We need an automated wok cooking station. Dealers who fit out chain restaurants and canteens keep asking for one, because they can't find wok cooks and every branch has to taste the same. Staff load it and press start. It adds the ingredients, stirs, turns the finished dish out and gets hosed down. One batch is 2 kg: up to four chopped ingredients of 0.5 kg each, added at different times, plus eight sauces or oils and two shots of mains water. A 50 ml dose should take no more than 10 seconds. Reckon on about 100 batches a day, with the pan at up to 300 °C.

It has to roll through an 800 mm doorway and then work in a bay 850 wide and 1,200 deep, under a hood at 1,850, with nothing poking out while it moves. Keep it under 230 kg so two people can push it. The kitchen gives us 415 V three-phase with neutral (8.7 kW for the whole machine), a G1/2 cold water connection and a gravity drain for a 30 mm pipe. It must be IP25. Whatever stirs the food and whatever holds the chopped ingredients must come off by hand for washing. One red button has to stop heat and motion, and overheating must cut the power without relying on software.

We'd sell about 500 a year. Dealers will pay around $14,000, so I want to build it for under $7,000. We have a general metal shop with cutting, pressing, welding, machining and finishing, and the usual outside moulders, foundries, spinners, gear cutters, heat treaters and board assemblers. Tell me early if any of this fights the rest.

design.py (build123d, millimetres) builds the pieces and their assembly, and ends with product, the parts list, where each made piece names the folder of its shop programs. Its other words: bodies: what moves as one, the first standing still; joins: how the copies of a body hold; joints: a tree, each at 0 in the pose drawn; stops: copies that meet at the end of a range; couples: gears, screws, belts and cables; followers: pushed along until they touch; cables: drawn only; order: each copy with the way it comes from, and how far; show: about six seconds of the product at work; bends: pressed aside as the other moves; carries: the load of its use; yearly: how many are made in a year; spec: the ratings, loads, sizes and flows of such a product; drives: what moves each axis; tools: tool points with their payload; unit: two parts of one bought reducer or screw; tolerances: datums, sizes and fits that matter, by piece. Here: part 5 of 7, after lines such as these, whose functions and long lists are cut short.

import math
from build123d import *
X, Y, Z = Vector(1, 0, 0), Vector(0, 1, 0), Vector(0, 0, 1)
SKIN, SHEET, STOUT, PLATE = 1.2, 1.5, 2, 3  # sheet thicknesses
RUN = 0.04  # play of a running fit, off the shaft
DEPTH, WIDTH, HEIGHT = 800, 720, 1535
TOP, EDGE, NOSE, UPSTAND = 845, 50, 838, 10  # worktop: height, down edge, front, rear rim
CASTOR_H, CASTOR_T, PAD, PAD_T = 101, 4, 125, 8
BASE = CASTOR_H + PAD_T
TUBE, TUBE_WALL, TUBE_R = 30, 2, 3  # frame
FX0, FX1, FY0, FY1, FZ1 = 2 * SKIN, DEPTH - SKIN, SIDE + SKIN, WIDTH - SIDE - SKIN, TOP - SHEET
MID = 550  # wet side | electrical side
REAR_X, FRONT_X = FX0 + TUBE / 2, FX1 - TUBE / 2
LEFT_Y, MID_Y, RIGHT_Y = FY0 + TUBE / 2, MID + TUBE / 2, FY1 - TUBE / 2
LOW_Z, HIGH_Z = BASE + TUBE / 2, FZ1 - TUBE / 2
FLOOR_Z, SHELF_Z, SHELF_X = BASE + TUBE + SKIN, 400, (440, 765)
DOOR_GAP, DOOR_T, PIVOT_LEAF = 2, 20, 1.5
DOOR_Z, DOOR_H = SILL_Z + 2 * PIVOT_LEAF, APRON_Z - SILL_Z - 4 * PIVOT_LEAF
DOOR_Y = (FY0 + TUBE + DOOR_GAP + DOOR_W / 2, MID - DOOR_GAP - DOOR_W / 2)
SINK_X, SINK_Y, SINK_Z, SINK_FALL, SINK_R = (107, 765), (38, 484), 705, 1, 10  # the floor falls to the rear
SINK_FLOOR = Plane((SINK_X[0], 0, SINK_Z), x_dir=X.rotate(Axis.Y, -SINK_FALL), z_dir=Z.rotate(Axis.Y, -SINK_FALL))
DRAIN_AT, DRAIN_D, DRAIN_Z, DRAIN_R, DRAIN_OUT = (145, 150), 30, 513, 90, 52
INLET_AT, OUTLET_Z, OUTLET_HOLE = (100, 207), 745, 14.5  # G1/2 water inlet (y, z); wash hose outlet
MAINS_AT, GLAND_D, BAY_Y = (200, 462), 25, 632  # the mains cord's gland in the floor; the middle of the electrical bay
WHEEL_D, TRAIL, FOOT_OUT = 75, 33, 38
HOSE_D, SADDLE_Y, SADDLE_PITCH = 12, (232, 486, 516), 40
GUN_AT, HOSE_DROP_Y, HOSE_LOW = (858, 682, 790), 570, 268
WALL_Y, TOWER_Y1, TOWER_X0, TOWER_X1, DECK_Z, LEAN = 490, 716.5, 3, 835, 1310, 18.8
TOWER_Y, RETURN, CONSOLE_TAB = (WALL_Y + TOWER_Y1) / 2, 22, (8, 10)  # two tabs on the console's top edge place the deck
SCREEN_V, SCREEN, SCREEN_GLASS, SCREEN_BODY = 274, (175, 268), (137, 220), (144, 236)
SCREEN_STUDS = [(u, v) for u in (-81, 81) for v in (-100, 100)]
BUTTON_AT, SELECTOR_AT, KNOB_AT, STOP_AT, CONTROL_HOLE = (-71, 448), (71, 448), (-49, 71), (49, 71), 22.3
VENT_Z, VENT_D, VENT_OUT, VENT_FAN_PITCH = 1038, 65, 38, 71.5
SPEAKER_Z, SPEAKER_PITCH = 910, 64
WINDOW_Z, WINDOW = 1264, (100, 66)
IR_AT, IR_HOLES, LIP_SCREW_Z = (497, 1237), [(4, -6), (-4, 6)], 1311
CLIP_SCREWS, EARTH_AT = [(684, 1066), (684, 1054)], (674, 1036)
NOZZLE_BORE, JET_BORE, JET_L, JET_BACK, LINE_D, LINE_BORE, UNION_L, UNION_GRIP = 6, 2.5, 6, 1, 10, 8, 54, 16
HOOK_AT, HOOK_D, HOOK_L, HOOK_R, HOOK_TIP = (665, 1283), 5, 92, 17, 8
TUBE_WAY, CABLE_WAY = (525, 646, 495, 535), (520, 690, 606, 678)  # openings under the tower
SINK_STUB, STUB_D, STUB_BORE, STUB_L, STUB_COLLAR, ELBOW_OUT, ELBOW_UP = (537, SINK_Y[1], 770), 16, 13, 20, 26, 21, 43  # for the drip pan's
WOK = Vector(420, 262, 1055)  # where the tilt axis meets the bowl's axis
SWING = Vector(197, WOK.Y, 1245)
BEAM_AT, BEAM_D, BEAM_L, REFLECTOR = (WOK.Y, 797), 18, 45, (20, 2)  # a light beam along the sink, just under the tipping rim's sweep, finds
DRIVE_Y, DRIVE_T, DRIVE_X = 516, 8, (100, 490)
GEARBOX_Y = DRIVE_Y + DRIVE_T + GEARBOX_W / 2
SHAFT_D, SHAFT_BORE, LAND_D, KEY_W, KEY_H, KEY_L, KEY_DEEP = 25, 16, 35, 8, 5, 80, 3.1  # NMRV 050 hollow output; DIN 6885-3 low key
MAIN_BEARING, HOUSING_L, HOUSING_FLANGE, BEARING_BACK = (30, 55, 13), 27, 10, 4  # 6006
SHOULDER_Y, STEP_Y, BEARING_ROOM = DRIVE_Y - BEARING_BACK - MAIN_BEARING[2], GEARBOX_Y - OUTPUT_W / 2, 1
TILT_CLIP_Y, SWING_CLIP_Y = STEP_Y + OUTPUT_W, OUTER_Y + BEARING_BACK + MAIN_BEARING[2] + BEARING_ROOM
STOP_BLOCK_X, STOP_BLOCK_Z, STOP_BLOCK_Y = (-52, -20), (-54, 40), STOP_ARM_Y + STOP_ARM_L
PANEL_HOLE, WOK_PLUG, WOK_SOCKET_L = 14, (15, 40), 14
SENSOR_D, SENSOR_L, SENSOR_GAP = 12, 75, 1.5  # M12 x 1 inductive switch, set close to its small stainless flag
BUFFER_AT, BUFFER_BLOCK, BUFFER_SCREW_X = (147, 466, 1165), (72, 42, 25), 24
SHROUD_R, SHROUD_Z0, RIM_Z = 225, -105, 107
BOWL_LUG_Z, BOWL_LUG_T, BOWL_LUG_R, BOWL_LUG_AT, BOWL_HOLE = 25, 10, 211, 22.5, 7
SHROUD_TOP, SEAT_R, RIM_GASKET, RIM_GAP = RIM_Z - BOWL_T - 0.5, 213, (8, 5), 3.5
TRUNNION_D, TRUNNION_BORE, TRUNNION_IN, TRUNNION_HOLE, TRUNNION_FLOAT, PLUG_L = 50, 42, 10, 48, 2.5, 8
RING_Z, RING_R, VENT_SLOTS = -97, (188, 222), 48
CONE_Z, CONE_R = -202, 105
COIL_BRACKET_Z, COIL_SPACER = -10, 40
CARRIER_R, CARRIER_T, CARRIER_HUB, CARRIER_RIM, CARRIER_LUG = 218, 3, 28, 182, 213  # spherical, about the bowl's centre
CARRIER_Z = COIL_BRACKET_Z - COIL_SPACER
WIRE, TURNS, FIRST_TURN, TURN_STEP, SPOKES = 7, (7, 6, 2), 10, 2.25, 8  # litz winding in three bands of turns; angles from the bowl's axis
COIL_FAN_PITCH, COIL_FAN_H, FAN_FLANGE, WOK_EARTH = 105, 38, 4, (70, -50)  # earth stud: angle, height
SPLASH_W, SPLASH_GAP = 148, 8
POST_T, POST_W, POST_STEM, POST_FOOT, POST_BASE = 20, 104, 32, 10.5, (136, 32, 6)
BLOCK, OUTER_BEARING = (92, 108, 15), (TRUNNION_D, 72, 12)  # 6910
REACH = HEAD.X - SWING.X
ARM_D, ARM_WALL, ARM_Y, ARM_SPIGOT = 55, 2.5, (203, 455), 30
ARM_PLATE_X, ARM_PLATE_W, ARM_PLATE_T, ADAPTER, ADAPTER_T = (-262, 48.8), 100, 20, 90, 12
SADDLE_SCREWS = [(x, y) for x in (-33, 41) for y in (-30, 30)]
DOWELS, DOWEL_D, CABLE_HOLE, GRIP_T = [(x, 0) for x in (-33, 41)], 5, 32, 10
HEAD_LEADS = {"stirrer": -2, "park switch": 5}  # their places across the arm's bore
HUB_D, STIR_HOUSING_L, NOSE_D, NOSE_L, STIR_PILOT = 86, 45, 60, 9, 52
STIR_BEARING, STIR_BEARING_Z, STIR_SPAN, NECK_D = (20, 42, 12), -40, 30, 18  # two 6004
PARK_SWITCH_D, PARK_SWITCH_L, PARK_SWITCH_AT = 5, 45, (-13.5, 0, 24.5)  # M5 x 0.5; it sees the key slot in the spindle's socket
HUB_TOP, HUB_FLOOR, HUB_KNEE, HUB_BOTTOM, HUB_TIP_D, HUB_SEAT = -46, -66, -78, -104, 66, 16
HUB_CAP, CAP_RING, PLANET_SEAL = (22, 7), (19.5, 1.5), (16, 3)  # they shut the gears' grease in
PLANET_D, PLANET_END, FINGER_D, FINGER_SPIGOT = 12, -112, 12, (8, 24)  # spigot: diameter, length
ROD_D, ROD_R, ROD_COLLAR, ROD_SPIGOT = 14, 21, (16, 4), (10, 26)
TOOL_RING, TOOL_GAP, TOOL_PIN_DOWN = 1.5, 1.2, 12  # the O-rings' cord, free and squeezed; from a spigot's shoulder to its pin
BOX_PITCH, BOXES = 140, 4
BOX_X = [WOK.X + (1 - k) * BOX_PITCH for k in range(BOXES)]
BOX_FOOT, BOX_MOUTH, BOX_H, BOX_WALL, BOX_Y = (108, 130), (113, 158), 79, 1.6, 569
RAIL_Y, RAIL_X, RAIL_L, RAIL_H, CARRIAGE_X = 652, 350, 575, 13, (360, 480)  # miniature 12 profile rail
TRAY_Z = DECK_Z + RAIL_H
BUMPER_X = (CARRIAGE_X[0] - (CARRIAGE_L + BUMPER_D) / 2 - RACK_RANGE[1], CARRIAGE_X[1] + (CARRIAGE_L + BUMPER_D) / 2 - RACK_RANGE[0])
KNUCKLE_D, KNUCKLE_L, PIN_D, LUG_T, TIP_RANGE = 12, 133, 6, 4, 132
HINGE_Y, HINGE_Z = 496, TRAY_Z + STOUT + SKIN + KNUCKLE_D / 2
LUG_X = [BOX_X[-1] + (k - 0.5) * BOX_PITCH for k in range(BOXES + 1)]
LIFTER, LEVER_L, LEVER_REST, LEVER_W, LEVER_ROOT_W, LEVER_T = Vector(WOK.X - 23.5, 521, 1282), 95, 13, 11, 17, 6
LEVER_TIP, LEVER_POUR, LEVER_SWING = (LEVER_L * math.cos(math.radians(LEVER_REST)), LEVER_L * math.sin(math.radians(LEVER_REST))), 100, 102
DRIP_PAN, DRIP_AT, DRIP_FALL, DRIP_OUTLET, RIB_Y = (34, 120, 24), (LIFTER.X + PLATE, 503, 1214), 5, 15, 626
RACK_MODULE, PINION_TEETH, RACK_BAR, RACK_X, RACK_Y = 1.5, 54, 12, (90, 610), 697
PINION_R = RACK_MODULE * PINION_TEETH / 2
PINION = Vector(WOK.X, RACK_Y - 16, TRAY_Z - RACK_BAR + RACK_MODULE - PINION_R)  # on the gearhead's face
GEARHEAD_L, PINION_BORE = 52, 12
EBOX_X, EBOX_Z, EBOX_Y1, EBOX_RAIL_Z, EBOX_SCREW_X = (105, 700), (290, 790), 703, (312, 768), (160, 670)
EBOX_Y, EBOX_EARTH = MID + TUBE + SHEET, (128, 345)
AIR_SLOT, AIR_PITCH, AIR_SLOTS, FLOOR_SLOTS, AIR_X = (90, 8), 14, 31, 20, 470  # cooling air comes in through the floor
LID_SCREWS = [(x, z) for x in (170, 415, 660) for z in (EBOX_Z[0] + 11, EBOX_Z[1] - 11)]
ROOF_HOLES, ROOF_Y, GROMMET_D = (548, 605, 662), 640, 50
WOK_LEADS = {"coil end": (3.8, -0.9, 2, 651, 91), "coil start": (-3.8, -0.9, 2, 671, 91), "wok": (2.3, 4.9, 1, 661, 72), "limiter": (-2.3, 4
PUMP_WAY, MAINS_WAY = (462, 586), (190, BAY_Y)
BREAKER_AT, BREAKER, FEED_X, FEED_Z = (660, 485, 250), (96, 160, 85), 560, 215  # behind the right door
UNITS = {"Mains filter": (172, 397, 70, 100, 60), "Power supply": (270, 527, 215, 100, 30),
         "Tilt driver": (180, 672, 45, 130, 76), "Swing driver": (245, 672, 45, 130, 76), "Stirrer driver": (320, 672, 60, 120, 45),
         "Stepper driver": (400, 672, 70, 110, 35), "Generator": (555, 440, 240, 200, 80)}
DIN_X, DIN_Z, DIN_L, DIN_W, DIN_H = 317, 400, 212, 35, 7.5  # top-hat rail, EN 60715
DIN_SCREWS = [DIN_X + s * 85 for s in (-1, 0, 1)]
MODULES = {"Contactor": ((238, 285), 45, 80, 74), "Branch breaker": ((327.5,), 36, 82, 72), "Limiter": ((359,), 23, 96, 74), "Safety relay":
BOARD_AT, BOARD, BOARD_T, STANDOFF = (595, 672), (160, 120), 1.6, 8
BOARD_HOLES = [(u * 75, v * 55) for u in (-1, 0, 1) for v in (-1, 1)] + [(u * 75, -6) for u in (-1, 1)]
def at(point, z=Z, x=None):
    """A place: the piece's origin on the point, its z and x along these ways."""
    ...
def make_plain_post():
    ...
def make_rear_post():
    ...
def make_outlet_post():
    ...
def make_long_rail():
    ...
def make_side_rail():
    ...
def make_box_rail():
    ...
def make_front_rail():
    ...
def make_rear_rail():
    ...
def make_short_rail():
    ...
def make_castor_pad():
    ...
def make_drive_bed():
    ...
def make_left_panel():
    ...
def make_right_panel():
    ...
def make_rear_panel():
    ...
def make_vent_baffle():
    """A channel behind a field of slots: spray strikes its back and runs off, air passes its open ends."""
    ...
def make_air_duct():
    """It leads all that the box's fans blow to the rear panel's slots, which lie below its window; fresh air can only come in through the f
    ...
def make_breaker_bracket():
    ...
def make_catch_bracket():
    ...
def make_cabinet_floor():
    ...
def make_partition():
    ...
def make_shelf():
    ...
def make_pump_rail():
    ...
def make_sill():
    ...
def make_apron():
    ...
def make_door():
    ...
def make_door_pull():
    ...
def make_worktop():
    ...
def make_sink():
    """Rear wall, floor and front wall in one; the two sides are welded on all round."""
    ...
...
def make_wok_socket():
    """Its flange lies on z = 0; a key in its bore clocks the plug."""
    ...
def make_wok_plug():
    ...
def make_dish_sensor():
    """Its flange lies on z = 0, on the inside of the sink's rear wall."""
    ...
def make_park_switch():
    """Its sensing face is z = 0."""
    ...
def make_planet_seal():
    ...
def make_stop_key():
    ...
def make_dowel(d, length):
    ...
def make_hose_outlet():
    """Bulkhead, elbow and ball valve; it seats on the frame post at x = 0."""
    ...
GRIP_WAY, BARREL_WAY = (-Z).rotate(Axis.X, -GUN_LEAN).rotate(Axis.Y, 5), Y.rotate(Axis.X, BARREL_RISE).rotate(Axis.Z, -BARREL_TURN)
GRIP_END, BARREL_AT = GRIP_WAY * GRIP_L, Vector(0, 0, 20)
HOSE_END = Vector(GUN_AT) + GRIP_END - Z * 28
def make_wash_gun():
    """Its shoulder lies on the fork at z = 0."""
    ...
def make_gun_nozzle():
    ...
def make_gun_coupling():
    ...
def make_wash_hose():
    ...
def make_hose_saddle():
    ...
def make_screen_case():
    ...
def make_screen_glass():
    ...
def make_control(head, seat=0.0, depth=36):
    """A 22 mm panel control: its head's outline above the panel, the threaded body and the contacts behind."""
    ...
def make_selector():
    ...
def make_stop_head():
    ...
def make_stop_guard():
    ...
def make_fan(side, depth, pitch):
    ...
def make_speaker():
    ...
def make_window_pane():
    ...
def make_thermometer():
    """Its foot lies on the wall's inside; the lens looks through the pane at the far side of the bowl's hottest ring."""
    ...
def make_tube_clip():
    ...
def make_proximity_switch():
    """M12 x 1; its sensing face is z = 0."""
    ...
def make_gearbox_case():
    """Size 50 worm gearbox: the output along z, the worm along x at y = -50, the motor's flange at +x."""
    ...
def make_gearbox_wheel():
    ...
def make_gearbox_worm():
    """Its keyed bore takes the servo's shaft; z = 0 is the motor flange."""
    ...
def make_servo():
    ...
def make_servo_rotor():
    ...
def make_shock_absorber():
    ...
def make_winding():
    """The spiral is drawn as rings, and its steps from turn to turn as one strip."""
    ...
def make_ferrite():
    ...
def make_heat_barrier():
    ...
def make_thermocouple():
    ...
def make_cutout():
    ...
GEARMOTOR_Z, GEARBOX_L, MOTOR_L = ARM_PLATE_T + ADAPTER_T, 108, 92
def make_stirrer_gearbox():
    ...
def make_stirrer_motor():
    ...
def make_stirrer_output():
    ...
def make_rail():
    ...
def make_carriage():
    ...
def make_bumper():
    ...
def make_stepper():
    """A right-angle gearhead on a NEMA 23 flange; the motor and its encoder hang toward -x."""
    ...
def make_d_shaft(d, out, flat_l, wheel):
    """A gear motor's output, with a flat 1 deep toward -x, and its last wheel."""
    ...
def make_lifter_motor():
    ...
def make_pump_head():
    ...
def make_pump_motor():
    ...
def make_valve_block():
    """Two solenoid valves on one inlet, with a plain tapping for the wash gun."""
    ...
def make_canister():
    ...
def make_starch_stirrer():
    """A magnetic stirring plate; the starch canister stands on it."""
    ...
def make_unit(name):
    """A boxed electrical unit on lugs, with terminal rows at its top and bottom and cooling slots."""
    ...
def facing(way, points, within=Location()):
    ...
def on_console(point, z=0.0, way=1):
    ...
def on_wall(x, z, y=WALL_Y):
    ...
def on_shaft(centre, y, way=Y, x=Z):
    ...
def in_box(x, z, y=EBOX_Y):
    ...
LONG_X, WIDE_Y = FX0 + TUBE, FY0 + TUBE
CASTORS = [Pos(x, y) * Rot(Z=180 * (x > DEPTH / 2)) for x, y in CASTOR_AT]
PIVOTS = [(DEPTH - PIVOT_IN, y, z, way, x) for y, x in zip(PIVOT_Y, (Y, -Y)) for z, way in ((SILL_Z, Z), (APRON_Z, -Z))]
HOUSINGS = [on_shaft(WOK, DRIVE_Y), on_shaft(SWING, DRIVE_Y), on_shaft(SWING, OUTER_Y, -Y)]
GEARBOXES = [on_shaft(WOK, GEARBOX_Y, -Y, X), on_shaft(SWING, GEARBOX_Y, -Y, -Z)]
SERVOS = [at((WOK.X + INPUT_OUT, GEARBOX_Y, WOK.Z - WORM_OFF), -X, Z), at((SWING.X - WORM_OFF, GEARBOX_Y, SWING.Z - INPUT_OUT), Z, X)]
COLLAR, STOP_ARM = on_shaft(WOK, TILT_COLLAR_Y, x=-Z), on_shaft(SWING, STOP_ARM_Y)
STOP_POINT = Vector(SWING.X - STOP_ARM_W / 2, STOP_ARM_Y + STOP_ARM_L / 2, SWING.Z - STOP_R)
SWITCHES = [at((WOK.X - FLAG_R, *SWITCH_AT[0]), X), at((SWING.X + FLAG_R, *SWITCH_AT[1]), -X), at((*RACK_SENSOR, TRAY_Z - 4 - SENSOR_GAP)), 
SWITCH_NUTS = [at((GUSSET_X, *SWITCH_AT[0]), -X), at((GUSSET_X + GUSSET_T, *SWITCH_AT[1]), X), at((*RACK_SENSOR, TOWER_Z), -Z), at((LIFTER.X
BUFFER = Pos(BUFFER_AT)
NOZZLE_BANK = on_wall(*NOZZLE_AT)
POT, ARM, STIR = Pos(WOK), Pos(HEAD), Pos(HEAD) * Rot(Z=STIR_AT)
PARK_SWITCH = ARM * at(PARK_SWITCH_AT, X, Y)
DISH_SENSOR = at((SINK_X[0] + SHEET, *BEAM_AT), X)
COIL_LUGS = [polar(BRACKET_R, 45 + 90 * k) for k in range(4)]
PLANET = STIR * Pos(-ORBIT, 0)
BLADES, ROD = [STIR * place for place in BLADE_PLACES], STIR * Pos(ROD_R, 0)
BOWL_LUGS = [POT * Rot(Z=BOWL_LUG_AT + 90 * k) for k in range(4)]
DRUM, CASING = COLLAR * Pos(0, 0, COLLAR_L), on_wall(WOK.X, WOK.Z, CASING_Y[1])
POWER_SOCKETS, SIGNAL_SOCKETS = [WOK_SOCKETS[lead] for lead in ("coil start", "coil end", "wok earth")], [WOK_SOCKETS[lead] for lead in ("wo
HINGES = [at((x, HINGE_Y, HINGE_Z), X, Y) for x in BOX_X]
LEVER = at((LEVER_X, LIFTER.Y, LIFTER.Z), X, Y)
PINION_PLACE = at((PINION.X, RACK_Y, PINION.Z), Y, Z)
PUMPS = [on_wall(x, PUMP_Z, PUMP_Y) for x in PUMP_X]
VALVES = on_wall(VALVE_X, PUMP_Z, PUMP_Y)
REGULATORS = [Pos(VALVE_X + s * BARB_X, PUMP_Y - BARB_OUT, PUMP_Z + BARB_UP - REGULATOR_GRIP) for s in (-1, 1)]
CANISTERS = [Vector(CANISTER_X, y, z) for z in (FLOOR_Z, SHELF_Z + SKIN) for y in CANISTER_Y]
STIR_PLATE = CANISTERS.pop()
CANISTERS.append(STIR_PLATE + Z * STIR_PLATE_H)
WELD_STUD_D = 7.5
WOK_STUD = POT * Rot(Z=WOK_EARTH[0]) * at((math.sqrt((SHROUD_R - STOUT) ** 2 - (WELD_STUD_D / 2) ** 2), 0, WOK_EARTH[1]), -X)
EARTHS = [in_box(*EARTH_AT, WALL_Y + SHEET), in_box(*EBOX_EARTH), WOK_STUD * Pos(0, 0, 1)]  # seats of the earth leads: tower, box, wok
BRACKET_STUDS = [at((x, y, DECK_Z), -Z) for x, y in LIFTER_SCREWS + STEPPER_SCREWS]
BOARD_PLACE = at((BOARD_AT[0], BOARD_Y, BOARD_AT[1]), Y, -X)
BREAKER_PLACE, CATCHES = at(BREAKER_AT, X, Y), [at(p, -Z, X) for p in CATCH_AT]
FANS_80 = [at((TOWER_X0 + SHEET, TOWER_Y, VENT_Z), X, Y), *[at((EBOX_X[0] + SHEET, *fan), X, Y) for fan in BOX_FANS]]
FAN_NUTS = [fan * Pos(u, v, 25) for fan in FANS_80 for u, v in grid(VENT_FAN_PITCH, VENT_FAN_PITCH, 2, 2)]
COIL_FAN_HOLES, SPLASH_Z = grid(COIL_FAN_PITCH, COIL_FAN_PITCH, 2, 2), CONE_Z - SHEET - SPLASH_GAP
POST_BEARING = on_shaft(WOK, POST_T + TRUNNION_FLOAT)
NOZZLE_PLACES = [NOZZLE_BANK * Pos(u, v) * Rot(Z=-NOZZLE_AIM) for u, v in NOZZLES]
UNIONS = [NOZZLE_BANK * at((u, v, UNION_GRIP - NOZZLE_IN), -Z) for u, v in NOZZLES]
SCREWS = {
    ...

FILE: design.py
    "Box screw": (BUTTON, 4, 16, facing(Y, [(x, EBOX_Y, z) for x in EBOX_SCREW_X for z in EBOX_RAIL_Z])),
    "Unit screw": (BUTTON, 4, 6, facing(Y, [(x, EBOX_Y + 2, z) for name in UNITS for x, z in unit_lugs(name)])),
    "DIN rail screw": (BUTTON, 4, 6, facing(Y, [(x, EBOX_Y + 1, DIN_Z) for x in DIN_SCREWS])),
    "Board screw": (BUTTON, 3, 6, facing(Z, [(u, v, BOARD_T) for u, v in BOARD_HOLES], BOARD_PLACE)),
    "Lid screw": (BUTTON, 4, 8, facing(Y, [(x, LID_Y + SKIN, z) for x, z in LID_SCREWS])),
}


# Sheet and tube are too thin to tap. Nut: how far under its screw's head it seats, and the pieces that carry it, in turn.
CLINCHED = {"Hose saddle nut": (1.2 + SHEET, ["Apron-1"]), "Tower cover nut": (2 * SHEET, ["Tower shell-1"]), "Nozzle plate nut": (STOUT + SHEET, ["Tower shell-1"]),
            "Blanking nut": (STOUT, ["Nozzle plate-1"]), "Coil nut": (CARRIER_T + COIL_SPACER + PLATE, [f"Shroud bracket-{k}" for k in (1, 2, 3, 4)]),
            "Cone nut": (SHEET + PLATE, [f"Shroud bracket-{k}" for k in (5, 6, 7, 8)]), "Rail nut": (3.5 + STOUT, ["Feeder tray-1"]), "Rack flag nut": (STOUT, ["Feeder tray-1"]),
            "Stepper nut": (5 + PLATE, ["Stepper bracket-1"]), "Pump nut": (3 + STOUT, ["Pump rail-1"]), "Unit nut": (2 + SHEET, ["Electrical box-1"]),
            "Lid nut": (LID_Y - EBOX_Y1 + SKIN + SHEET, ["Electrical box-1"]), "DIN rail nut": (1 + SHEET, ["Electrical box-1"]),
            "Breaker nut": (3 + SHEET, ["Breaker bracket-1"]), "Catch nut": (8 + SHEET, ["Catch bracket-1"])}
RIVETED = {"Panel nut": (2 * SKIN, 3 * ["Rear post-1"] + 3 * ["Rear post-2"]), "Skirt nut": (SKIN, 2 * ["Side rail-1"] + 2 * ["Side rail-2"]), "Rear nut": (SKIN, ["Rear rail-1"]),
           "Ledge nut": (STOUT + SKIN, ["Rear post-1", *3 * ["Rear rail-2"], "Rear post-2"]), "Box nut": (SHEET, ["Box rail-1", "Box rail-2"])}


def screw_of(nut):
    return SCREWS[nut.replace("nut", "screw")]


def nuts(name):
    _, d, _, places = screw_of(name)
    if name in RIVETED:
        return each(make_rivet_nut(), [p * Pos(0, 0, -RIVETED[name][0]) for p in places])
    return each(make_clinch_nut(d), [p * at((0, 0, -CLINCHED[name][0]), -Z) for p in places])


def screws(name):
    *size, places = SCREWS[name]
    return each(make_screw(*size), places)


def modules(name):
    return each(make_module(name), [in_box(x, DIN_Z) for x in MODULES[name][0]])


def each(piece, places):
    return [place * piece for place in places]


if __name__ == "__main__":
    gearbox_case, gearbox_wheel, gearbox_worm = make_gearbox_case(), make_gearbox_wheel(), make_gearbox_worm()
    assembly = Compound(children=[
        *each(make_plain_post(), [Pos(x, y, BASE) for x, y in ((REAR_X, MID_Y), (FRONT_X, MID_Y), (FRONT_X, RIGHT_Y))]),  # Plain post
        *each(make_rear_post(), [at((REAR_X, y, BASE), Z, -X) for y in (LEFT_Y, RIGHT_Y)]),  # Rear post
        Pos(FRONT_X, LEFT_Y, BASE) * make_outlet_post(),  # Outlet post-1
        *each(make_long_rail(), [at((LONG_X, y, z), X, Y) for y, z in ((MID_Y, LOW_Z), (LEFT_Y, SHELF_Z - TUBE / 2), (LEFT_Y, HIGH_Z), (MID_Y, HIGH_Z), (RIGHT_Y, HIGH_Z))]),  # Long rail
        *each(make_side_rail(), [at((LONG_X, y, LOW_Z), X, -Z) for y in (LEFT_Y, RIGHT_Y)]),  # Side rail
        *each(make_box_rail(), [at((LONG_X, MID_Y, z), X, Y) for z in EBOX_RAIL_Z]),  # Box rail
        *each(make_front_rail(), [at((FRONT_X, WIDE_Y, z), Y, X) for z in (LOW_Z, HIGH_Z)]),  # Front rail
        *each(make_rear_rail(), [at((REAR_X, WIDE_Y, z), Y, -X) for z in (LOW_Z, HIGH_Z)]),  # Rear rail
        *each(make_short_rail(), [at((x, MID + TUBE, z), Y, X) for z in (LOW_Z, HIGH_Z) for x in (REAR_X, FRONT_X)]),  # Short rail
        *each(make_castor_pad(), [c * Pos(0, 0, CASTOR_H) for c in CASTORS]),  # Castor pad
        Location() * make_drive_bed(),  # Drive bed-1
        *each(make_castor_fork(), CASTORS),  # Castor fork
        *each(make_castor_wheel(), [c * at((TRAIL, 0, WHEEL_D / 2), Y) for c in CASTORS]),  # Castor wheel
        *each(make_castor_foot(), [c * Pos(-FOOT_OUT, 0) for c in CASTORS]),  # Castor foot
        *screws("Castor screw"),  # Castor screw
        Location() * make_left_panel(),  # Left panel-1
        Location() * make_right_panel(),  # Right panel-1
        Location() * make_rear_panel(),  # Rear panel-1
        *screws("Panel screw"),  # Panel screw
        *screws("Skirt screw"),  # Skirt screw
        *screws("Rear screw"),  # Rear screw
        *nuts("Panel nut"),  # Panel nut
        *nuts("Skirt nut"),  # Skirt nut
        *nuts("Rear nut"),  # Rear nut
        Pos(AIR_X, BAY_Y, FLOOR_Z) * make_vent_baffle(),  # Vent baffle-1
        Location() * make_air_duct(),  # Air duct-1
        Location() * make_duct_gasket(),  # Duct gasket-1
        Location() * make_cabinet_floor(),  # Cabinet floor-1
        Location() * make_partition(),  # Partition-1
        Location() * make_shelf(),  # Shelf-1
        Location() * make_pump_rail(),  # Pump rail-1
        Location() * make_sill(),  # Sill-1
        Location() * make_apron(),  # Apron-1
        *each(make_door(), [Pos(DEPTH, y, DOOR_Z) for y in DOOR_Y]),  # Door
        *each(make_door_pull(), [Pos(DEPTH, y, DOOR_Z + DOOR_H) for y in DOOR_Y]),  # Door pull
        *each(make_pivot_leaf(True), [at((x, y, z), way, along) for x, y, z, way, along in PIVOTS]),  # Pivot pin leaf
        *each(make_pivot_leaf(False), [at((x, y, z), way, along) * Pos(0, 0, PIVOT_LEAF) for x, y, z, way, along in PIVOTS]),  # Pivot eye leaf
        Location() * make_catch_bracket(),  # Catch bracket-1
        *each(make_door_catch(), CATCHES),  # Door catch
        *each(make_door_strike(), CATCHES),  # Door strike
        *screws("Catch screw"),  # Catch screw
        *nuts("Catch nut"),  # Catch nut
        Location() * make_worktop(),  # Worktop-1
        Location() * make_sink(),  # Sink-1
        Location() * make_sink_left_side(),  # Sink left side-1
        Location() * make_sink_right_side(),  # Sink right side-1
        SINK_FLOOR.location * Pos(215, sum(SINK_Y) / 2, SHEET) * make_strainer(),  # Strainer-1
        DISH_SENSOR * make_dish_sensor(),  # Dish sensor-1
        at((SINK_X[0], *BEAM_AT), -X) * make_nut(BEAM_D, 24, 4),  # Dish sensor nut-1
        at((SINK_X[1] - SHEET, *BEAM_AT), -X) * make_ring(0, *REFLECTOR),  # Dish reflector-1
        Pos(*DRAIN_AT, DRAIN_TOP) * make_drain_pipe(),  # Drain pipe-1
        Location() * make_ledge(),  # Ledge-1
        *screws("Ledge screw"),  # Ledge screw
        *nuts("Ledge nut"),  # Ledge nut
        at(SINK_STUB, Y, Z) * make_hose_elbow(),  # Hose elbow-1
        PAN * at((DRIP_PAN[0] / 2, DRIP_OUTLET, 0), -Z) * make_hose_stub(),  # Hose stub-1
        Location() * make_kerb(*TUBE_WAY),  # Tube grommet-1
        Location() * make_kerb(*CABLE_WAY),  # Cable grommet-1
        at((SKIN, *INLET_AT), -X) * make_water_inlet(),  # Water inlet-1
        at((FX0, *INLET_AT), X) * make_nut(21, 26, 5),  # Water inlet nut-1
        at((*MAINS_AT, FLOOR_Z - SKIN), -Z) * make_mains_gland(),  # Mains gland-1
        Pos(*MAINS_AT, FLOOR_Z) * make_nut(GLAND_D, 32, 6),  # Mains gland nut-1
        Location() * make_breaker_bracket(),  # Breaker bracket-1
        BREAKER_PLACE * make_breaker(),  # Breaker-1
        BREAKER_PLACE * Pos(0, 0, BREAKER[2]) * make_breaker_flap(),  # Breaker flap-1
        *screws("Breaker screw"),  # Breaker screw
        *nuts("Breaker nut"),  # Breaker nut
        Location() * make_gun_hook(),  # Gun hook-1
        Pos(FX1, LEFT_Y, OUTLET_Z) * make_hose_outlet(),  # Hose outlet-1
        at((FX1 - TUBE, LEFT_Y, OUTLET_Z), -X, Z) * make_nut(14, 19, 6),  # Hose outlet nut-1
        Location() * make_wash_hose(),  # Wash hose-1
        Pos(HOSE_END + Z * 28) * make_gun_coupling(),  # Gun coupling-1

        Pos(GUN_AT) * make_wash_gun(),  # Wash gun-1
        at(BARREL_AT + BARREL_WAY * 36 + GUN_AT, BARREL_WAY) * make_gun_nozzle(),  # Gun nozzle-1
        *each(make_hose_saddle(), [at((DEPTH, y, OUTLET_Z), X, Z) for y in SADDLE_Y]),  # Hose saddle
        *screws("Hose saddle screw"),  # Hose saddle screw
        *nuts("Hose saddle nut"),  # Hose saddle nut
        Location() * make_tower_shell(),  # Tower shell-1
        Location() * make_tower_deck(),  # Tower deck-1
        Location() * make_tower_cover(),  # Tower cover-1
        *screws("Tower cover screw"),  # Tower cover screw
        *nuts("Tower cover nut"),  # Tower cover nut
        Location() * make_deck_rib(),  # Deck rib-1
        Location() * make_slot_flap(),  # Slot flap-1
        Location() * make_slide_strip(),  # Slide strip-1
        *screws("Slide screw"),  # Slide screw
        at((TOWER_X0, TOWER_Y, VENT_Z), -X) * make_vent_stub(),  # Vent stub-1
        FANS_80[0] * make_fan(80, 25, VENT_FAN_PITCH),  # Vent fan-1
        *each(make_lock_nut(), FAN_NUTS),  # Fan nut
        *screws("Vent fan screw"),  # Vent fan screw
        at((TOWER_X0 + SHEET, TOWER_Y, SPEAKER_Z), X, Y) * make_speaker(),  # Speaker-1
        *screws("Speaker screw"),  # Speaker screw
        Pos(HOOK_AT[0], WALL_Y - HOOK_D / 2, HOOK_AT[1]) * make_cloth_hook(),  # Cloth hook-1
        NOZZLE_BANK * make_nozzle_plate(),  # Nozzle plate-1
        *each(make_nozzle(), NOZZLE_PLACES),  # Nozzle
        *each(make_nozzle_jet(), [place * at(NOZZLE_END - NOZZLE_WAY * JET_BACK, NOZZLE_WAY) for place in NOZZLE_PLACES]),  # Nozzle jet
        *each(make_tube_union(), UNIONS),  # Tube union
        *screws("Nozzle plate screw"),  # Nozzle plate screw
        *screws("Blanking screw"),  # Blanking screw
        *nuts("Nozzle plate nut"),  # Nozzle plate nut
        *nuts("Blanking nut"),  # Blanking nut
        in_box(WOK.X, WINDOW_Z, WALL_Y + SHEET) * make_window_pane(),  # Window pane-1
        in_box(*IR_AT, WALL_Y + SHEET) * make_thermometer(),  # Thermometer-1
        in_box(CLIP_SCREWS[0][0], CLIP_SCREWS[0][1] - 6, WALL_Y + SHEET) * make_tube_clip(),  # Tube clip-1
        *screws("Wall screw"),  # Wall screw
        *screws("Earth screw"),  # Earth screw
        in_box(*EBOX_EARTH, MID + TUBE) * make_stud(6, 12),  # Box earth stud-1
        WOK_STUD * make_stud(6, 12, WELD_STUD_D),  # Wok earth stud-1
        *each(make_ring(6.4, 11, 0.7), EARTHS),  # Earth washer
        *each(make_nut(6, 10, 5.2), [seat * Pos(0, 0, 0.7) for seat in EARTHS]),  # Earth nut
        on_console((0, SCREEN_V)) * make_screen_case(),  # Screen case-1
        on_console((0, SCREEN_V)) * make_screen_glass(),  # Screen glass-1
        *each(make_nut(3, 5.5, 2.4), [on_console((u, SCREEN_V + v), -SHEET, -1) for u, v in SCREEN_STUDS]),  # Screen nut
        on_console(BUTTON_AT) * make_control([(14, 0), (13, 1.5), (0, 2)], depth=30),  # Start button-1
        on_console(SELECTOR_AT) * make_selector(),  # Selector-1
        on_console(KNOB_AT) * make_control([(15, 0), (14, 6), (7, 27), (4, 30), (0, 30)]),  # Heat knob-1
        on_console(STOP_AT) * make_stop_guard(),  # Stop guard-1
        on_console(STOP_AT) * make_control([(15, 0), (15, 11), (0, 11)], 2, 44),  # Stop button-1
        on_console(STOP_AT) * make_stop_head(),  # Stop mushroom-1
        *each(make_nut(22, 26, 5), [on_console(p, -SHEET, -1) for p in (BUTTON_AT, SELECTOR_AT, KNOB_AT, STOP_AT)]),  # Control nut
        on_wall(WOK.X, WOK.Z, DRIVE_Y) * make_drive_plate(),  # Drive plate-1
        Location() * make_drive_foot(),  # Drive foot-1
        Location() * make_drive_gusset(),  # Drive gusset-1
        *screws("Foot screw"),  # Foot screw
        *each(make_bearing_housing(), HOUSINGS),  # Bearing housing
        *each(make_lip_seal(LAND_D, 52, 7), [h * Pos(0, 0, 0.5 - HOUSING_L) for h in HOUSINGS[:2]]),  # Shaft seal
        *each(make_v_ring(), [on_shaft(centre, WALL_Y + SHEET) for centre in (WOK, SWING)]),  # Wall seal
        *each(make_inner_ring(*MAIN_BEARING), [h * Pos(0, 0, SHOULDER_Y - DRIVE_Y) for h in HOUSINGS]),  # Main bearing inner
        *each(make_outer_ring(*MAIN_BEARING), [h * Pos(0, 0, SHOULDER_Y - DRIVE_Y) for h in HOUSINGS]),  # Main bearing outer
        *each(make_bore_circlip(58, 2, 6.8, 5, 9), [h * Pos(0, 0, -BEARING_BACK) for h in HOUSINGS]),  # Housing circlip
        on_shaft(SWING, TILT_CLIP_Y) * make_shaft_spacer(),  # Shaft spacer-1
        HOUSINGS[2] * make_adapter_ring(),  # Adapter ring-1
        *screws("Housing screw"),  # Housing screw
        *screws("Outer housing screw"),  # Outer housing screw
        GEARBOXES[0] * gearbox_case,  # Tilt gearbox-1
        on_shaft(WOK, GEARBOX_Y) * gearbox_wheel,  # Tilt wheel-1
        SERVOS[0] * gearbox_worm,  # Tilt worm-1
        GEARBOXES[1] * gearbox_case,  # Swing gearbox-1
        on_shaft(SWING, GEARBOX_Y) * gearbox_wheel,  # Swing wheel-1
        SERVOS[1] * gearbox_worm,  # Swing worm-1
        *each(make_servo(), SERVOS),  # Servo
        *each(make_servo_rotor(), SERVOS),  # Servo rotor
        *screws("Servo screw"),  # Servo screw
        *each(make_key(KEY_W, KEY_H, KEY_L), [at((c.X, KEY_Y, c.Z + SHAFT_D / 2 - KEY_DEEP), Z, Y) for c in (WOK, SWING)]),  # Drive key
        *each(make_shaft_circlip(23.9, 1.2, 4.4, 3, 3.8), [on_shaft(WOK, TILT_CLIP_Y), on_shaft(SWING, SWING_CLIP_Y)]),  # Shaft circlip
        COLLAR * make_switch_collar(),  # Switch collar-1
        DRUM * make_drum_hub(),  # Drum hub-1
        *each(make_drum_cheek(), [DRUM * Pos(0, 0, y - DRUM_FOOT_Y) for y in CHEEK_Y]),  # Drum cheek
        *each(make_drum_core(), [DRUM * Pos(0, 0, y - DRUM_FOOT_Y) for y in CORE_Y]),  # Drum core
        *screws("Stack screw"),  # Stack screw
        *screws("Drum screw"),  # Drum screw
        CASING * make_drum_casing(),  # Drum casing-1
        Location() * make_casing_foot(),  # Casing foot-1
        *screws("Casing screw"),  # Casing screw
        *each(make_wok_socket(), POWER_SOCKETS),  # Power socket
        *each(make_wok_socket(), SIGNAL_SOCKETS),  # Signal socket
        *each(make_nut(PANEL_HOLE, 17, 3), [place * at((0, 0, -SHEET), -Z, Y) for place in POWER_SOCKETS + SIGNAL_SOCKETS]),  # Socket nut
        *each(make_wok_plug(), POWER_SOCKETS),  # Power plug
        *each(make_wok_plug(), SIGNAL_SOCKETS),  # Signal plug
        STOP_ARM * make_stop_arm(),  # Stop arm-1
        STOP_ARM * make_stop_key(),  # Stop key-1
        *screws("Stop arm set screw"),  # Stop arm set screw
        on_wall(SWING.X, SWING.Z, STOP_BLOCK_Y) * make_stop_block(),  # Stop block-1
        *screws("Stop block screw"),  # Stop block screw
        *screws("Stop screw"),  # Stop screw
        at((SWING.X + STOP_BLOCK_X[0], STOP_POINT.Y, STOP_POINT.Z), -X) * make_nut(8, 13, 6.8),  # Stop nut-1
        *screws("Flag screw"),  # Flag screw
        *each(make_proximity_switch(), SWITCHES),  # Home switch
        *each(make_nut(SENSOR_D, 17, 4), SWITCH_NUTS),  # Switch nut
        on_wall(BUFFER_AT[0], BUFFER_AT[2]) * make_buffer_block(),  # Buffer block-1
        *each(make_wall_spacer(), [in_box(BUFFER_AT[0] + s * BUFFER_SCREW_X, BUFFER_AT[2], WALL_Y + SHEET) for s in (-1, 1)]),  # Wall spacer
        *screws("Buffer screw"),  # Buffer screw
        BUFFER * make_shock_absorber(),  # Shock absorber-1
        *each(make_nut(20, 24, 6), [BUFFER * Pos(0, 0, z) for z in (BUFFER_BLOCK[2] / 2, -BUFFER_BLOCK[2] / 2 - 22)]),  # Absorber nut
        POT * make_wok_bowl(),  # Wok bowl-1
        *each(make_bowl_lug(), BOWL_LUGS),  # Bowl lug
        *each(make_bowl_bracket(), [lug * at((0, 0, BOWL_LUG_Z), -Z, X) for lug in BOWL_LUGS]),  # Bowl bracket
        *screws("Bowl screw"),  # Bowl screw
        POT * Pos(0, 0, SEAT_Z) * make_rim_seat(),  # Rim seat-1
        POT * Pos(0, 0, SEAT_Z) * make_ring(2 * (SEAT_R + 1), 2 * (SEAT_R + 1 + RIM_GASKET[0]), RIM_GASKET[1]),  # Rim gasket-1
        POT * make_shroud(),  # Shroud-1
        on_shaft(WOK, SHOULDER_Y) * make_tilt_shaft(),  # Tilt shaft-1
        on_shaft(WOK, SHOULDER_Y + TILT_START) * make_lead_plug(TRUNNION_BORE, PLUG_L, {lead: (z, x) for lead, (x, z, *_) in WOK_LEADS.items()}),  # Lead plug-1
        POST_BEARING * make_trunnion(),  # Trunnion-1
        on_shaft(WOK, WOK.Y - SHROUD_R + TRUNNION_IN - STOUT) * make_trunnion_cap(),  # Trunnion cap-1
        *each(make_shroud_bracket(), [POT * Rot(Z=turn + 90 * k) * Pos(0, 0, z) for turn, z in ((45, COIL_BRACKET_Z), (0, RING_Z)) for k in range(4)]),  # Shroud bracket
        POT * make_coil_carrier(),  # Coil carrier-1
        POT * make_winding(),  # Coil winding-1
        *each(make_coil_bar(), [POT * Rot(Z=360 * k / SPOKES) for k in range(SPOKES)]),  # Coil bar
        *screws("Bar screw"),  # Bar screw
        *each(make_ferrite(), [POT * Rot(Z=360 * k / SPOKES) for k in range(SPOKES)]),  # Ferrite
        POT * make_heat_barrier(),  # Heat barrier-1
        *each(make_thermocouple(), [POT * probe for probe in PROBES]),  # Thermocouple
        POT * CUTOUT * make_cutout(),  # Thermal cutout-1
        *each(make_ring(5.3, 10, COIL_SPACER), [POT * Pos(x, y, CARRIER_Z) for x, y in COIL_LUGS]),  # Coil spacer
        *screws("Coil screw"),  # Coil screw
        POT * Pos(0, 0, RING_Z) * make_slotted_ring(),  # Slotted ring-1
        POT * Pos(0, 0, CONE_Z) * make_bottom_cone(),  # Bottom cone-1
        POT * Pos(0, 0, CONE_Z) * make_fan(120, COIL_FAN_H, COIL_FAN_PITCH),  # Coil fan-1
        *screws("Coil fan screw"),  # Coil fan screw
        *each(make_lock_nut(), [POT * Pos(u, v, CONE_Z + COIL_FAN_H) for u, v in COIL_FAN_HOLES]),  # Coil fan nut
        *each(make_ring(4.3, 8, SPLASH_GAP), [POT * Pos(u, v, SPLASH_Z) for u, v in COIL_FAN_HOLES]),  # Splash spacer
        POT * Pos(0, 0, SPLASH_Z) * make_splash_plate(),  # Splash plate-1
        *screws("Cone screw"),  # Cone screw
        *nuts("Coil nut"),  # Coil nut
        *nuts("Cone nut"),  # Cone nut
        Pos(WOK.X, POST_T / 2, TOP) * make_post_base(),  # Post base-1
        on_wall(WOK.X, WOK.Z, 0) * make_trunnion_post(),  # Trunnion post-1
        on_wall(WOK.X, WOK.Z, POST_T) * make_bearing_block(),  # Bearing block-1
        POST_BEARING * make_inner_ring(*OUTER_BEARING),  # Post bearing inner-1
        POST_BEARING * make_outer_ring(*OUTER_BEARING),  # Post bearing outer-1
        *screws("Post screw"),  # Post screw
        *screws("Post plug"),  # Post plug
        *screws("Post foot screw"),  # Post foot screw
        on_shaft(SWING, SHOULDER_Y) * make_arm_shaft(),  # Arm shaft-1
        on_shaft(SWING, ARM_Y[0]) * make_arm_tube(),  # Arm tube-1
        on_shaft(SWING, ARM_Y[0] - STOUT) * make_arm_cap(),  # Arm cap-1
        ARM * Pos(-REACH, 0) * make_saddle(),  # Saddle-1
        *each(make_nut(6, 10, 5), [ARM * at((x - REACH, y, -PLATE), -Z, Y) for x, y in SADDLE_SCREWS]),  # Saddle nut
        ARM * Pos(-REACH, 0, ARM_PLATE_T - GRIP_T) * make_lead_plug(CABLE_HOLE, GRIP_T, {lead: (x, 0) for lead, x in HEAD_LEADS.items()}),  # Cable grip-1
        *each(make_dowel(DOWEL_D, 16), [ARM * Pos(x - REACH, y, -PLATE) for x, y in DOWELS]),  # Head dowel
        on_wall(SWING.X, SWING.Z, BUFFER_AT[1] + 5) * make_stop_lug(),  # Stop lug-1
        ARM * make_arm_plate(),  # Arm plate-1
        *screws("Saddle screw"),  # Saddle screw
        ARM * Pos(0, 0, ARM_PLATE_T) * make_motor_adapter(),  # Motor adapter-1
        PARK_SWITCH * make_park_switch(),  # Park switch-1
        ARM * at((-ADAPTER / 2, *PARK_SWITCH_AT[1:]), -X, Y) * make_nut(PARK_SWITCH_D, 7, 2.5),  # Park switch nut-1
        ARM * Pos(0, 0, GEARMOTOR_Z) * make_stirrer_gearbox(),  # Stirrer gearbox-1
        ARM * Pos(0, 0, GEARMOTOR_Z + GEARBOX_L) * make_stirrer_motor(),  # Stirrer motor-1
        STIR * Pos(0, 0, GEARMOTOR_Z) * make_stirrer_output(),  # Stirrer output-1
        *screws("Gearmotor screw"),  # Gearmotor screw
        ARM * make_head_cover(),  # Head cover-1
        ARM * make_head_cover_side(),  # Head cover side-1
        ARM * make_head_cover_back(),  # Head cover back-1
        *screws("Head cover screw"),  # Head cover screw
        ARM * make_stirrer_housing(),  # Stirrer housing-1
        *screws("Stirrer housing screw"),  # Stirrer housing screw
        *each(make_inner_ring(*STIR_BEARING), [ARM * Pos(0, 0, STIR_BEARING_Z + k * STIR_SPAN) for k in range(2)]),  # Stirrer bearing inner
        *each(make_outer_ring(*STIR_BEARING), [ARM * Pos(0, 0, STIR_BEARING_Z + k * STIR_SPAN) for k in range(2)]),  # Stirrer bearing outer
        ARM * Pos(0, 0, STIR_CLIP_Z) * make_bore_circlip(44.5, 1.75, 5.9, 4.1, 7.1),  # Stirrer bore circlip-1
        STIR * Pos(0, 0, STIR_BEARING_Z - 1.2) * make_shaft_circlip(19, 1.2, 4, 2.6, 3.6),  # Stirrer shaft circlip-1
        STIR * make_stirrer_shaft(),  # Stirrer shaft-1
        STIR * Pos(0, 0, STIR_BEARING_Z + STIR_BEARING[2]) * make_spindle_spacer(),  # Spindle spacer-1
        STIR * Pos(0, 0, NOSE_Z) * make_sun_gear(),  # Sun gear-1
        STIR * make_stirrer_hub(),  # Stirrer hub-1
        STIR * at((0, 0, HUB_TOP), -Z) * make_lip_seal(NOSE_D, 75, 8),  # Hub seal-1
        STIR * at((0, HUB_SEAT / 2 - 3, HUB_KEY[2]), Y, Z) * make_key(HUB_KEY[0], HUB_KEY[0], HUB_KEY[1]),  # Hub key-1
        STIR * Pos(0, 0, HUB_BOTTOM) * make_hub_cap(),  # Hub cap-1
        STIR * Pos(0, 0, HUB_BOTTOM + sum(CAP_GROOVE) / 2) * make_o_ring(*CAP_RING),  # Cap seal-1
        STIR * Pos(0, 0, HUB_BOTTOM - 1) * make_ring(5, 10, 1),  # Hub washer-1
        *screws("Hub screw"),  # Hub screw
        PLANET * at((0, 0, HUB_FLOOR)) * make_bush(PLANET_D, PLANET_D + 2, PLANET_BUSH_L, 20),  # Planet bush-1
        PLANET * Pos(0, 0, HUB_BOTTOM + PLANET_SEAL[1] + 1) * make_ring(PLANET_D + RUN, PLANET_D + 2, PLANET_BUSH_L),  # Lower planet bush-1
        PLANET * Pos(0, 0, HUB_BOTTOM) * make_planet_seal(),  # Planet seal-1
        PLANET * make_planet_shaft(),  # Planet shaft-1
        PLANET * make_stirring_finger(),  # Stirring finger-1
        PLANET * Pos(0, 0, PLANET_END - TOOL_GAP / 2) * make_o_ring(FINGER_SPIGOT[0], TOOL_RING),  # Finger seal-1
        PLANET * Pos(0, 0, PLANET_END - TOOL_PIN_DOWN) * make_cotter(FINGER_D),  # Finger pin-1
        ROD * make_paddle_spigot(),  # Paddle spigot-1
        ROD * Pos(0, 0, ROD_SHOULDER - TOOL_GAP / 2) * make_o_ring(ROD_SPIGOT[0], TOOL_RING),  # Rod seal-1
        ROD * Pos(0, 0, ROD_SHOULDER - TOOL_PIN_DOWN) * make_cotter(ROD_D),  # Paddle pin-1
        STIR * make_paddle_rod(),  # Paddle rod-1
        STIR * LEG_PLACE * make_paddle_leg(),  # Paddle leg-1
        *each(make_paddle_holder(), BLADES),  # Paddle holder
        *each(make_paddle(), BLADES),  # Paddle
        *screws("Paddle screw"),  # Paddle screw
        *each(make_ring(4, 9, 1), [b * Pos(x, y, z - 1) for b in BLADES for x, y, z in PADDLE_HOLES]),  # Paddle washer
        Location() * make_feeder_tray(),  # Feeder tray-1
        *each(make_hinge_lug(), [at((x, HINGE_Y, HINGE_Z), X, Y) for x in LUG_X]),  # Hinge lug
        at((LUG_X[BOXES // 2], HINGE_Y, HINGE_Z), X, Y) * make_hinge_rod(),  # Hinge rod-1
        *each(make_e_clip(5, 11, 0.7, 4.1), [at((LUG_X[BOXES // 2] + s * (HINGE_L / 2 - 0.75), HINGE_Y, HINGE_Z), X * s, Y * s) for s in (-1, 1)]),  # Hinge clip
        *each(make_cradle(), [Pos(x, HINGE_Y, HINGE_Z) for x in BOX_X]),  # Cradle
        *each(make_knuckle(), HINGES),  # Knuckle
        *each(make_bush(PIN_D, PIN_D + 2, 8, 12), [h * at((0, 0, s * KNUCKLE_L / 2), Z * s) for h in HINGES for s in (-1, 1)]),  # Knuckle bush
        *each(make_keeper(), [h * Pos(0, CRADLE_Z) for h in HINGES]),  # Keeper
        *each(make_ingredient_box(), [Pos(x, BOX_Y, HINGE_Z + CRADLE_Z + SKIN) for x in BOX_X]),  # Ingredient box
        at((RAIL_X, RAIL_Y, TRAY_Z), -Z, X) * make_rail(),  # Rack rail-1

        *each(make_carriage(), [at((x, RAIL_Y, TRAY_Z), -Z, X) for x in CARRIAGE_X]),  # Rack carriage
        *screws("Rail screw"),  # Rail screw
        *screws("Carriage screw"),  # Carriage screw
        *each(make_bumper(), [at((x, RAIL_Y, TRAY_Z), -Z) for x in BUMPER_X]),  # Rack bumper
        Pos(PINION.X, RACK_Y, PINION.Z + PINION_R) * make_gear_rack(),  # Gear rack-1
        *screws("Rack screw"),  # Rack screw
        *screws("Rack flag screw"),  # Rack flag screw
        *screws("Lip screw"),  # Lip screw
        *nuts("Rail nut"),  # Rail nut
        *nuts("Rack flag nut"),  # Rack flag nut
        *each(make_clinch_nut(4), [Pos(x, RAIL_Y, TRAY_Z + STOUT) for x in BUMPER_X]),  # Bumper nut
        Location() * make_stepper_bracket(),  # Stepper bracket-1
        at(PINION, Y, Z) * make_stepper(),  # Stepper-1
        at(PINION, Y, Z) * make_d_shaft(PINION_BORE, 21, 18, 35),  # Stepper shaft-1
        *screws("Stepper screw"),  # Stepper screw
        *nuts("Stepper nut"),  # Stepper nut
        PINION_PLACE * make_rack_pinion(),  # Rack pinion-1
        *screws("Pinion set screw"),  # Pinion set screw
        Location() * make_lifter_bracket(),  # Lifter bracket-1
        at(LIFTER, X, Z) * make_lifter_motor(),  # Lifter motor-1
        at(LIFTER, X, -Y) * make_d_shaft(8, 15, 12, 10),  # Lifter shaft-1
        *screws("Lifter screw"),  # Lifter screw
        LEVER * make_lifter_lever(),  # Lifter lever-1
        LEVER * make_lever_hub(),  # Lever hub-1
        LEVER * Pos(*LEVER_TIP) * make_lifter_pin(),  # Lifter pin-1
        *screws("Lever set screw"),  # Lever set screw
        PAN * make_drip_pan(),  # Drip pan-1
        *each(make_pan_end(), [PAN, PAN * Pos(0, DRIP_PAN[1] + SKIN)]),  # Pan end
        *each(make_stud(4, 12), PAN_STUD_PLACES),  # Pan stud
        *each(make_thumb_nut(), [stud * Pos(0, 0, SKIN + PLATE) for stud in PAN_STUD_PLACES]),  # Pan nut
        *each(make_stud(4, 12), BRACKET_STUDS),  # Bracket stud
        *each(make_lock_nut(), [stud * Pos(0, 0, 2 * PLATE) for stud in BRACKET_STUDS]),  # Bracket nut
        *each(make_pump_head(), PUMPS),  # Pump head
        *each(make_pump_motor(), PUMPS),  # Pump motor
        VALVES * make_valve_block(),  # Water valves-1
        *each(make_flow_regulator(), REGULATORS),  # Flow regulator
        *screws("Pump screw"),  # Pump screw
        *nuts("Pump nut"),  # Pump nut
        *each(make_canister(), [Pos(p) for p in CANISTERS]),  # Canister
        Pos(STIR_PLATE) * make_starch_stirrer(),  # Starch stirrer-1
        Location() * make_electrical_box(),  # Electrical box-1
        *screws("Box screw"),  # Box screw
        *nuts("Box nut"),  # Box nut
        *each(make_fan(80, 25, VENT_FAN_PITCH), FANS_80[1:]),  # Box fan
        *screws("Box fan screw"),  # Box fan screw
        in_box(*UNITS["Mains filter"][:2]) * make_unit("Mains filter"),  # Mains filter-1
        in_box(DIN_X, DIN_Z) * make_din_rail(),  # DIN rail-1
        *screws("DIN rail screw"),  # DIN rail screw
        *nuts("DIN rail nut"),  # DIN rail nut
        *modules("Contactor"),  # Contactor
        *modules("Branch breaker"),  # Branch breaker
        *modules("Limiter"),  # Limiter
        *modules("Safety relay"),  # Safety relay
        in_box(*UNITS["Power supply"][:2]) * make_unit("Power supply"),  # Power supply-1
        in_box(*UNITS["Tilt driver"][:2]) * make_unit("Tilt driver"),  # Tilt driver-1
        in_box(*UNITS["Swing driver"][:2]) * make_unit("Swing driver"),  # Swing driver-1
        in_box(*UNITS["Stirrer driver"][:2]) * make_unit("Stirrer driver"),  # Stirrer driver-1
        in_box(*UNITS["Stepper driver"][:2]) * make_unit("Stepper driver"),  # Stepper driver-1
        in_box(*UNITS["Generator"][:2]) * make_unit("Generator"),  # Generator-1
        *screws("Unit screw"),  # Unit screw
        *nuts("Unit nut"),  # Unit nut
        *each(make_ring(3, 4.2, STANDOFF), [BOARD_PLACE * Pos(u, v, -STANDOFF) for u, v in BOARD_HOLES]),  # Board standoff
        BOARD_PLACE * make_controller_board(),  # Controller board-1
        *screws("Board screw"),  # Board screw
        *each(make_grommet(SHEET), [at((*MAINS_WAY, EBOX_Z[0]), -Z), in_box(*PUMP_WAY)]),  # Box grommet
        Pos(ROOF_HOLES[0], ROOF_Y, EBOX_Z[1]) * make_entry("Drive entry"),  # Drive entry-1
        Pos(ROOF_HOLES[1], ROOF_Y, EBOX_Z[1]) * make_entry("Coil entry"),  # Coil entry-1
        Pos(ROOF_HOLES[2], ROOF_Y, EBOX_Z[1]) * make_entry("Signal entry"),  # Signal entry-1
        *each(make_grommet(SKIN), [in_box(*PUMP_WAY, MID), in_box(FEED_X, FEED_Z, MID)]),  # Partition grommet
        Location() * make_electrical_lid(),  # Electrical lid-1
        Location() * make_lid_gasket(),  # Lid gasket-1
        *screws("Lid screw"),  # Lid screw
        *nuts("Lid nut"),  # Lid nut
    ])


# ---------------------------------------------------------------- product

STAINLESS, BRUSHED = "stainless steel 304", "brushed stainless steel"
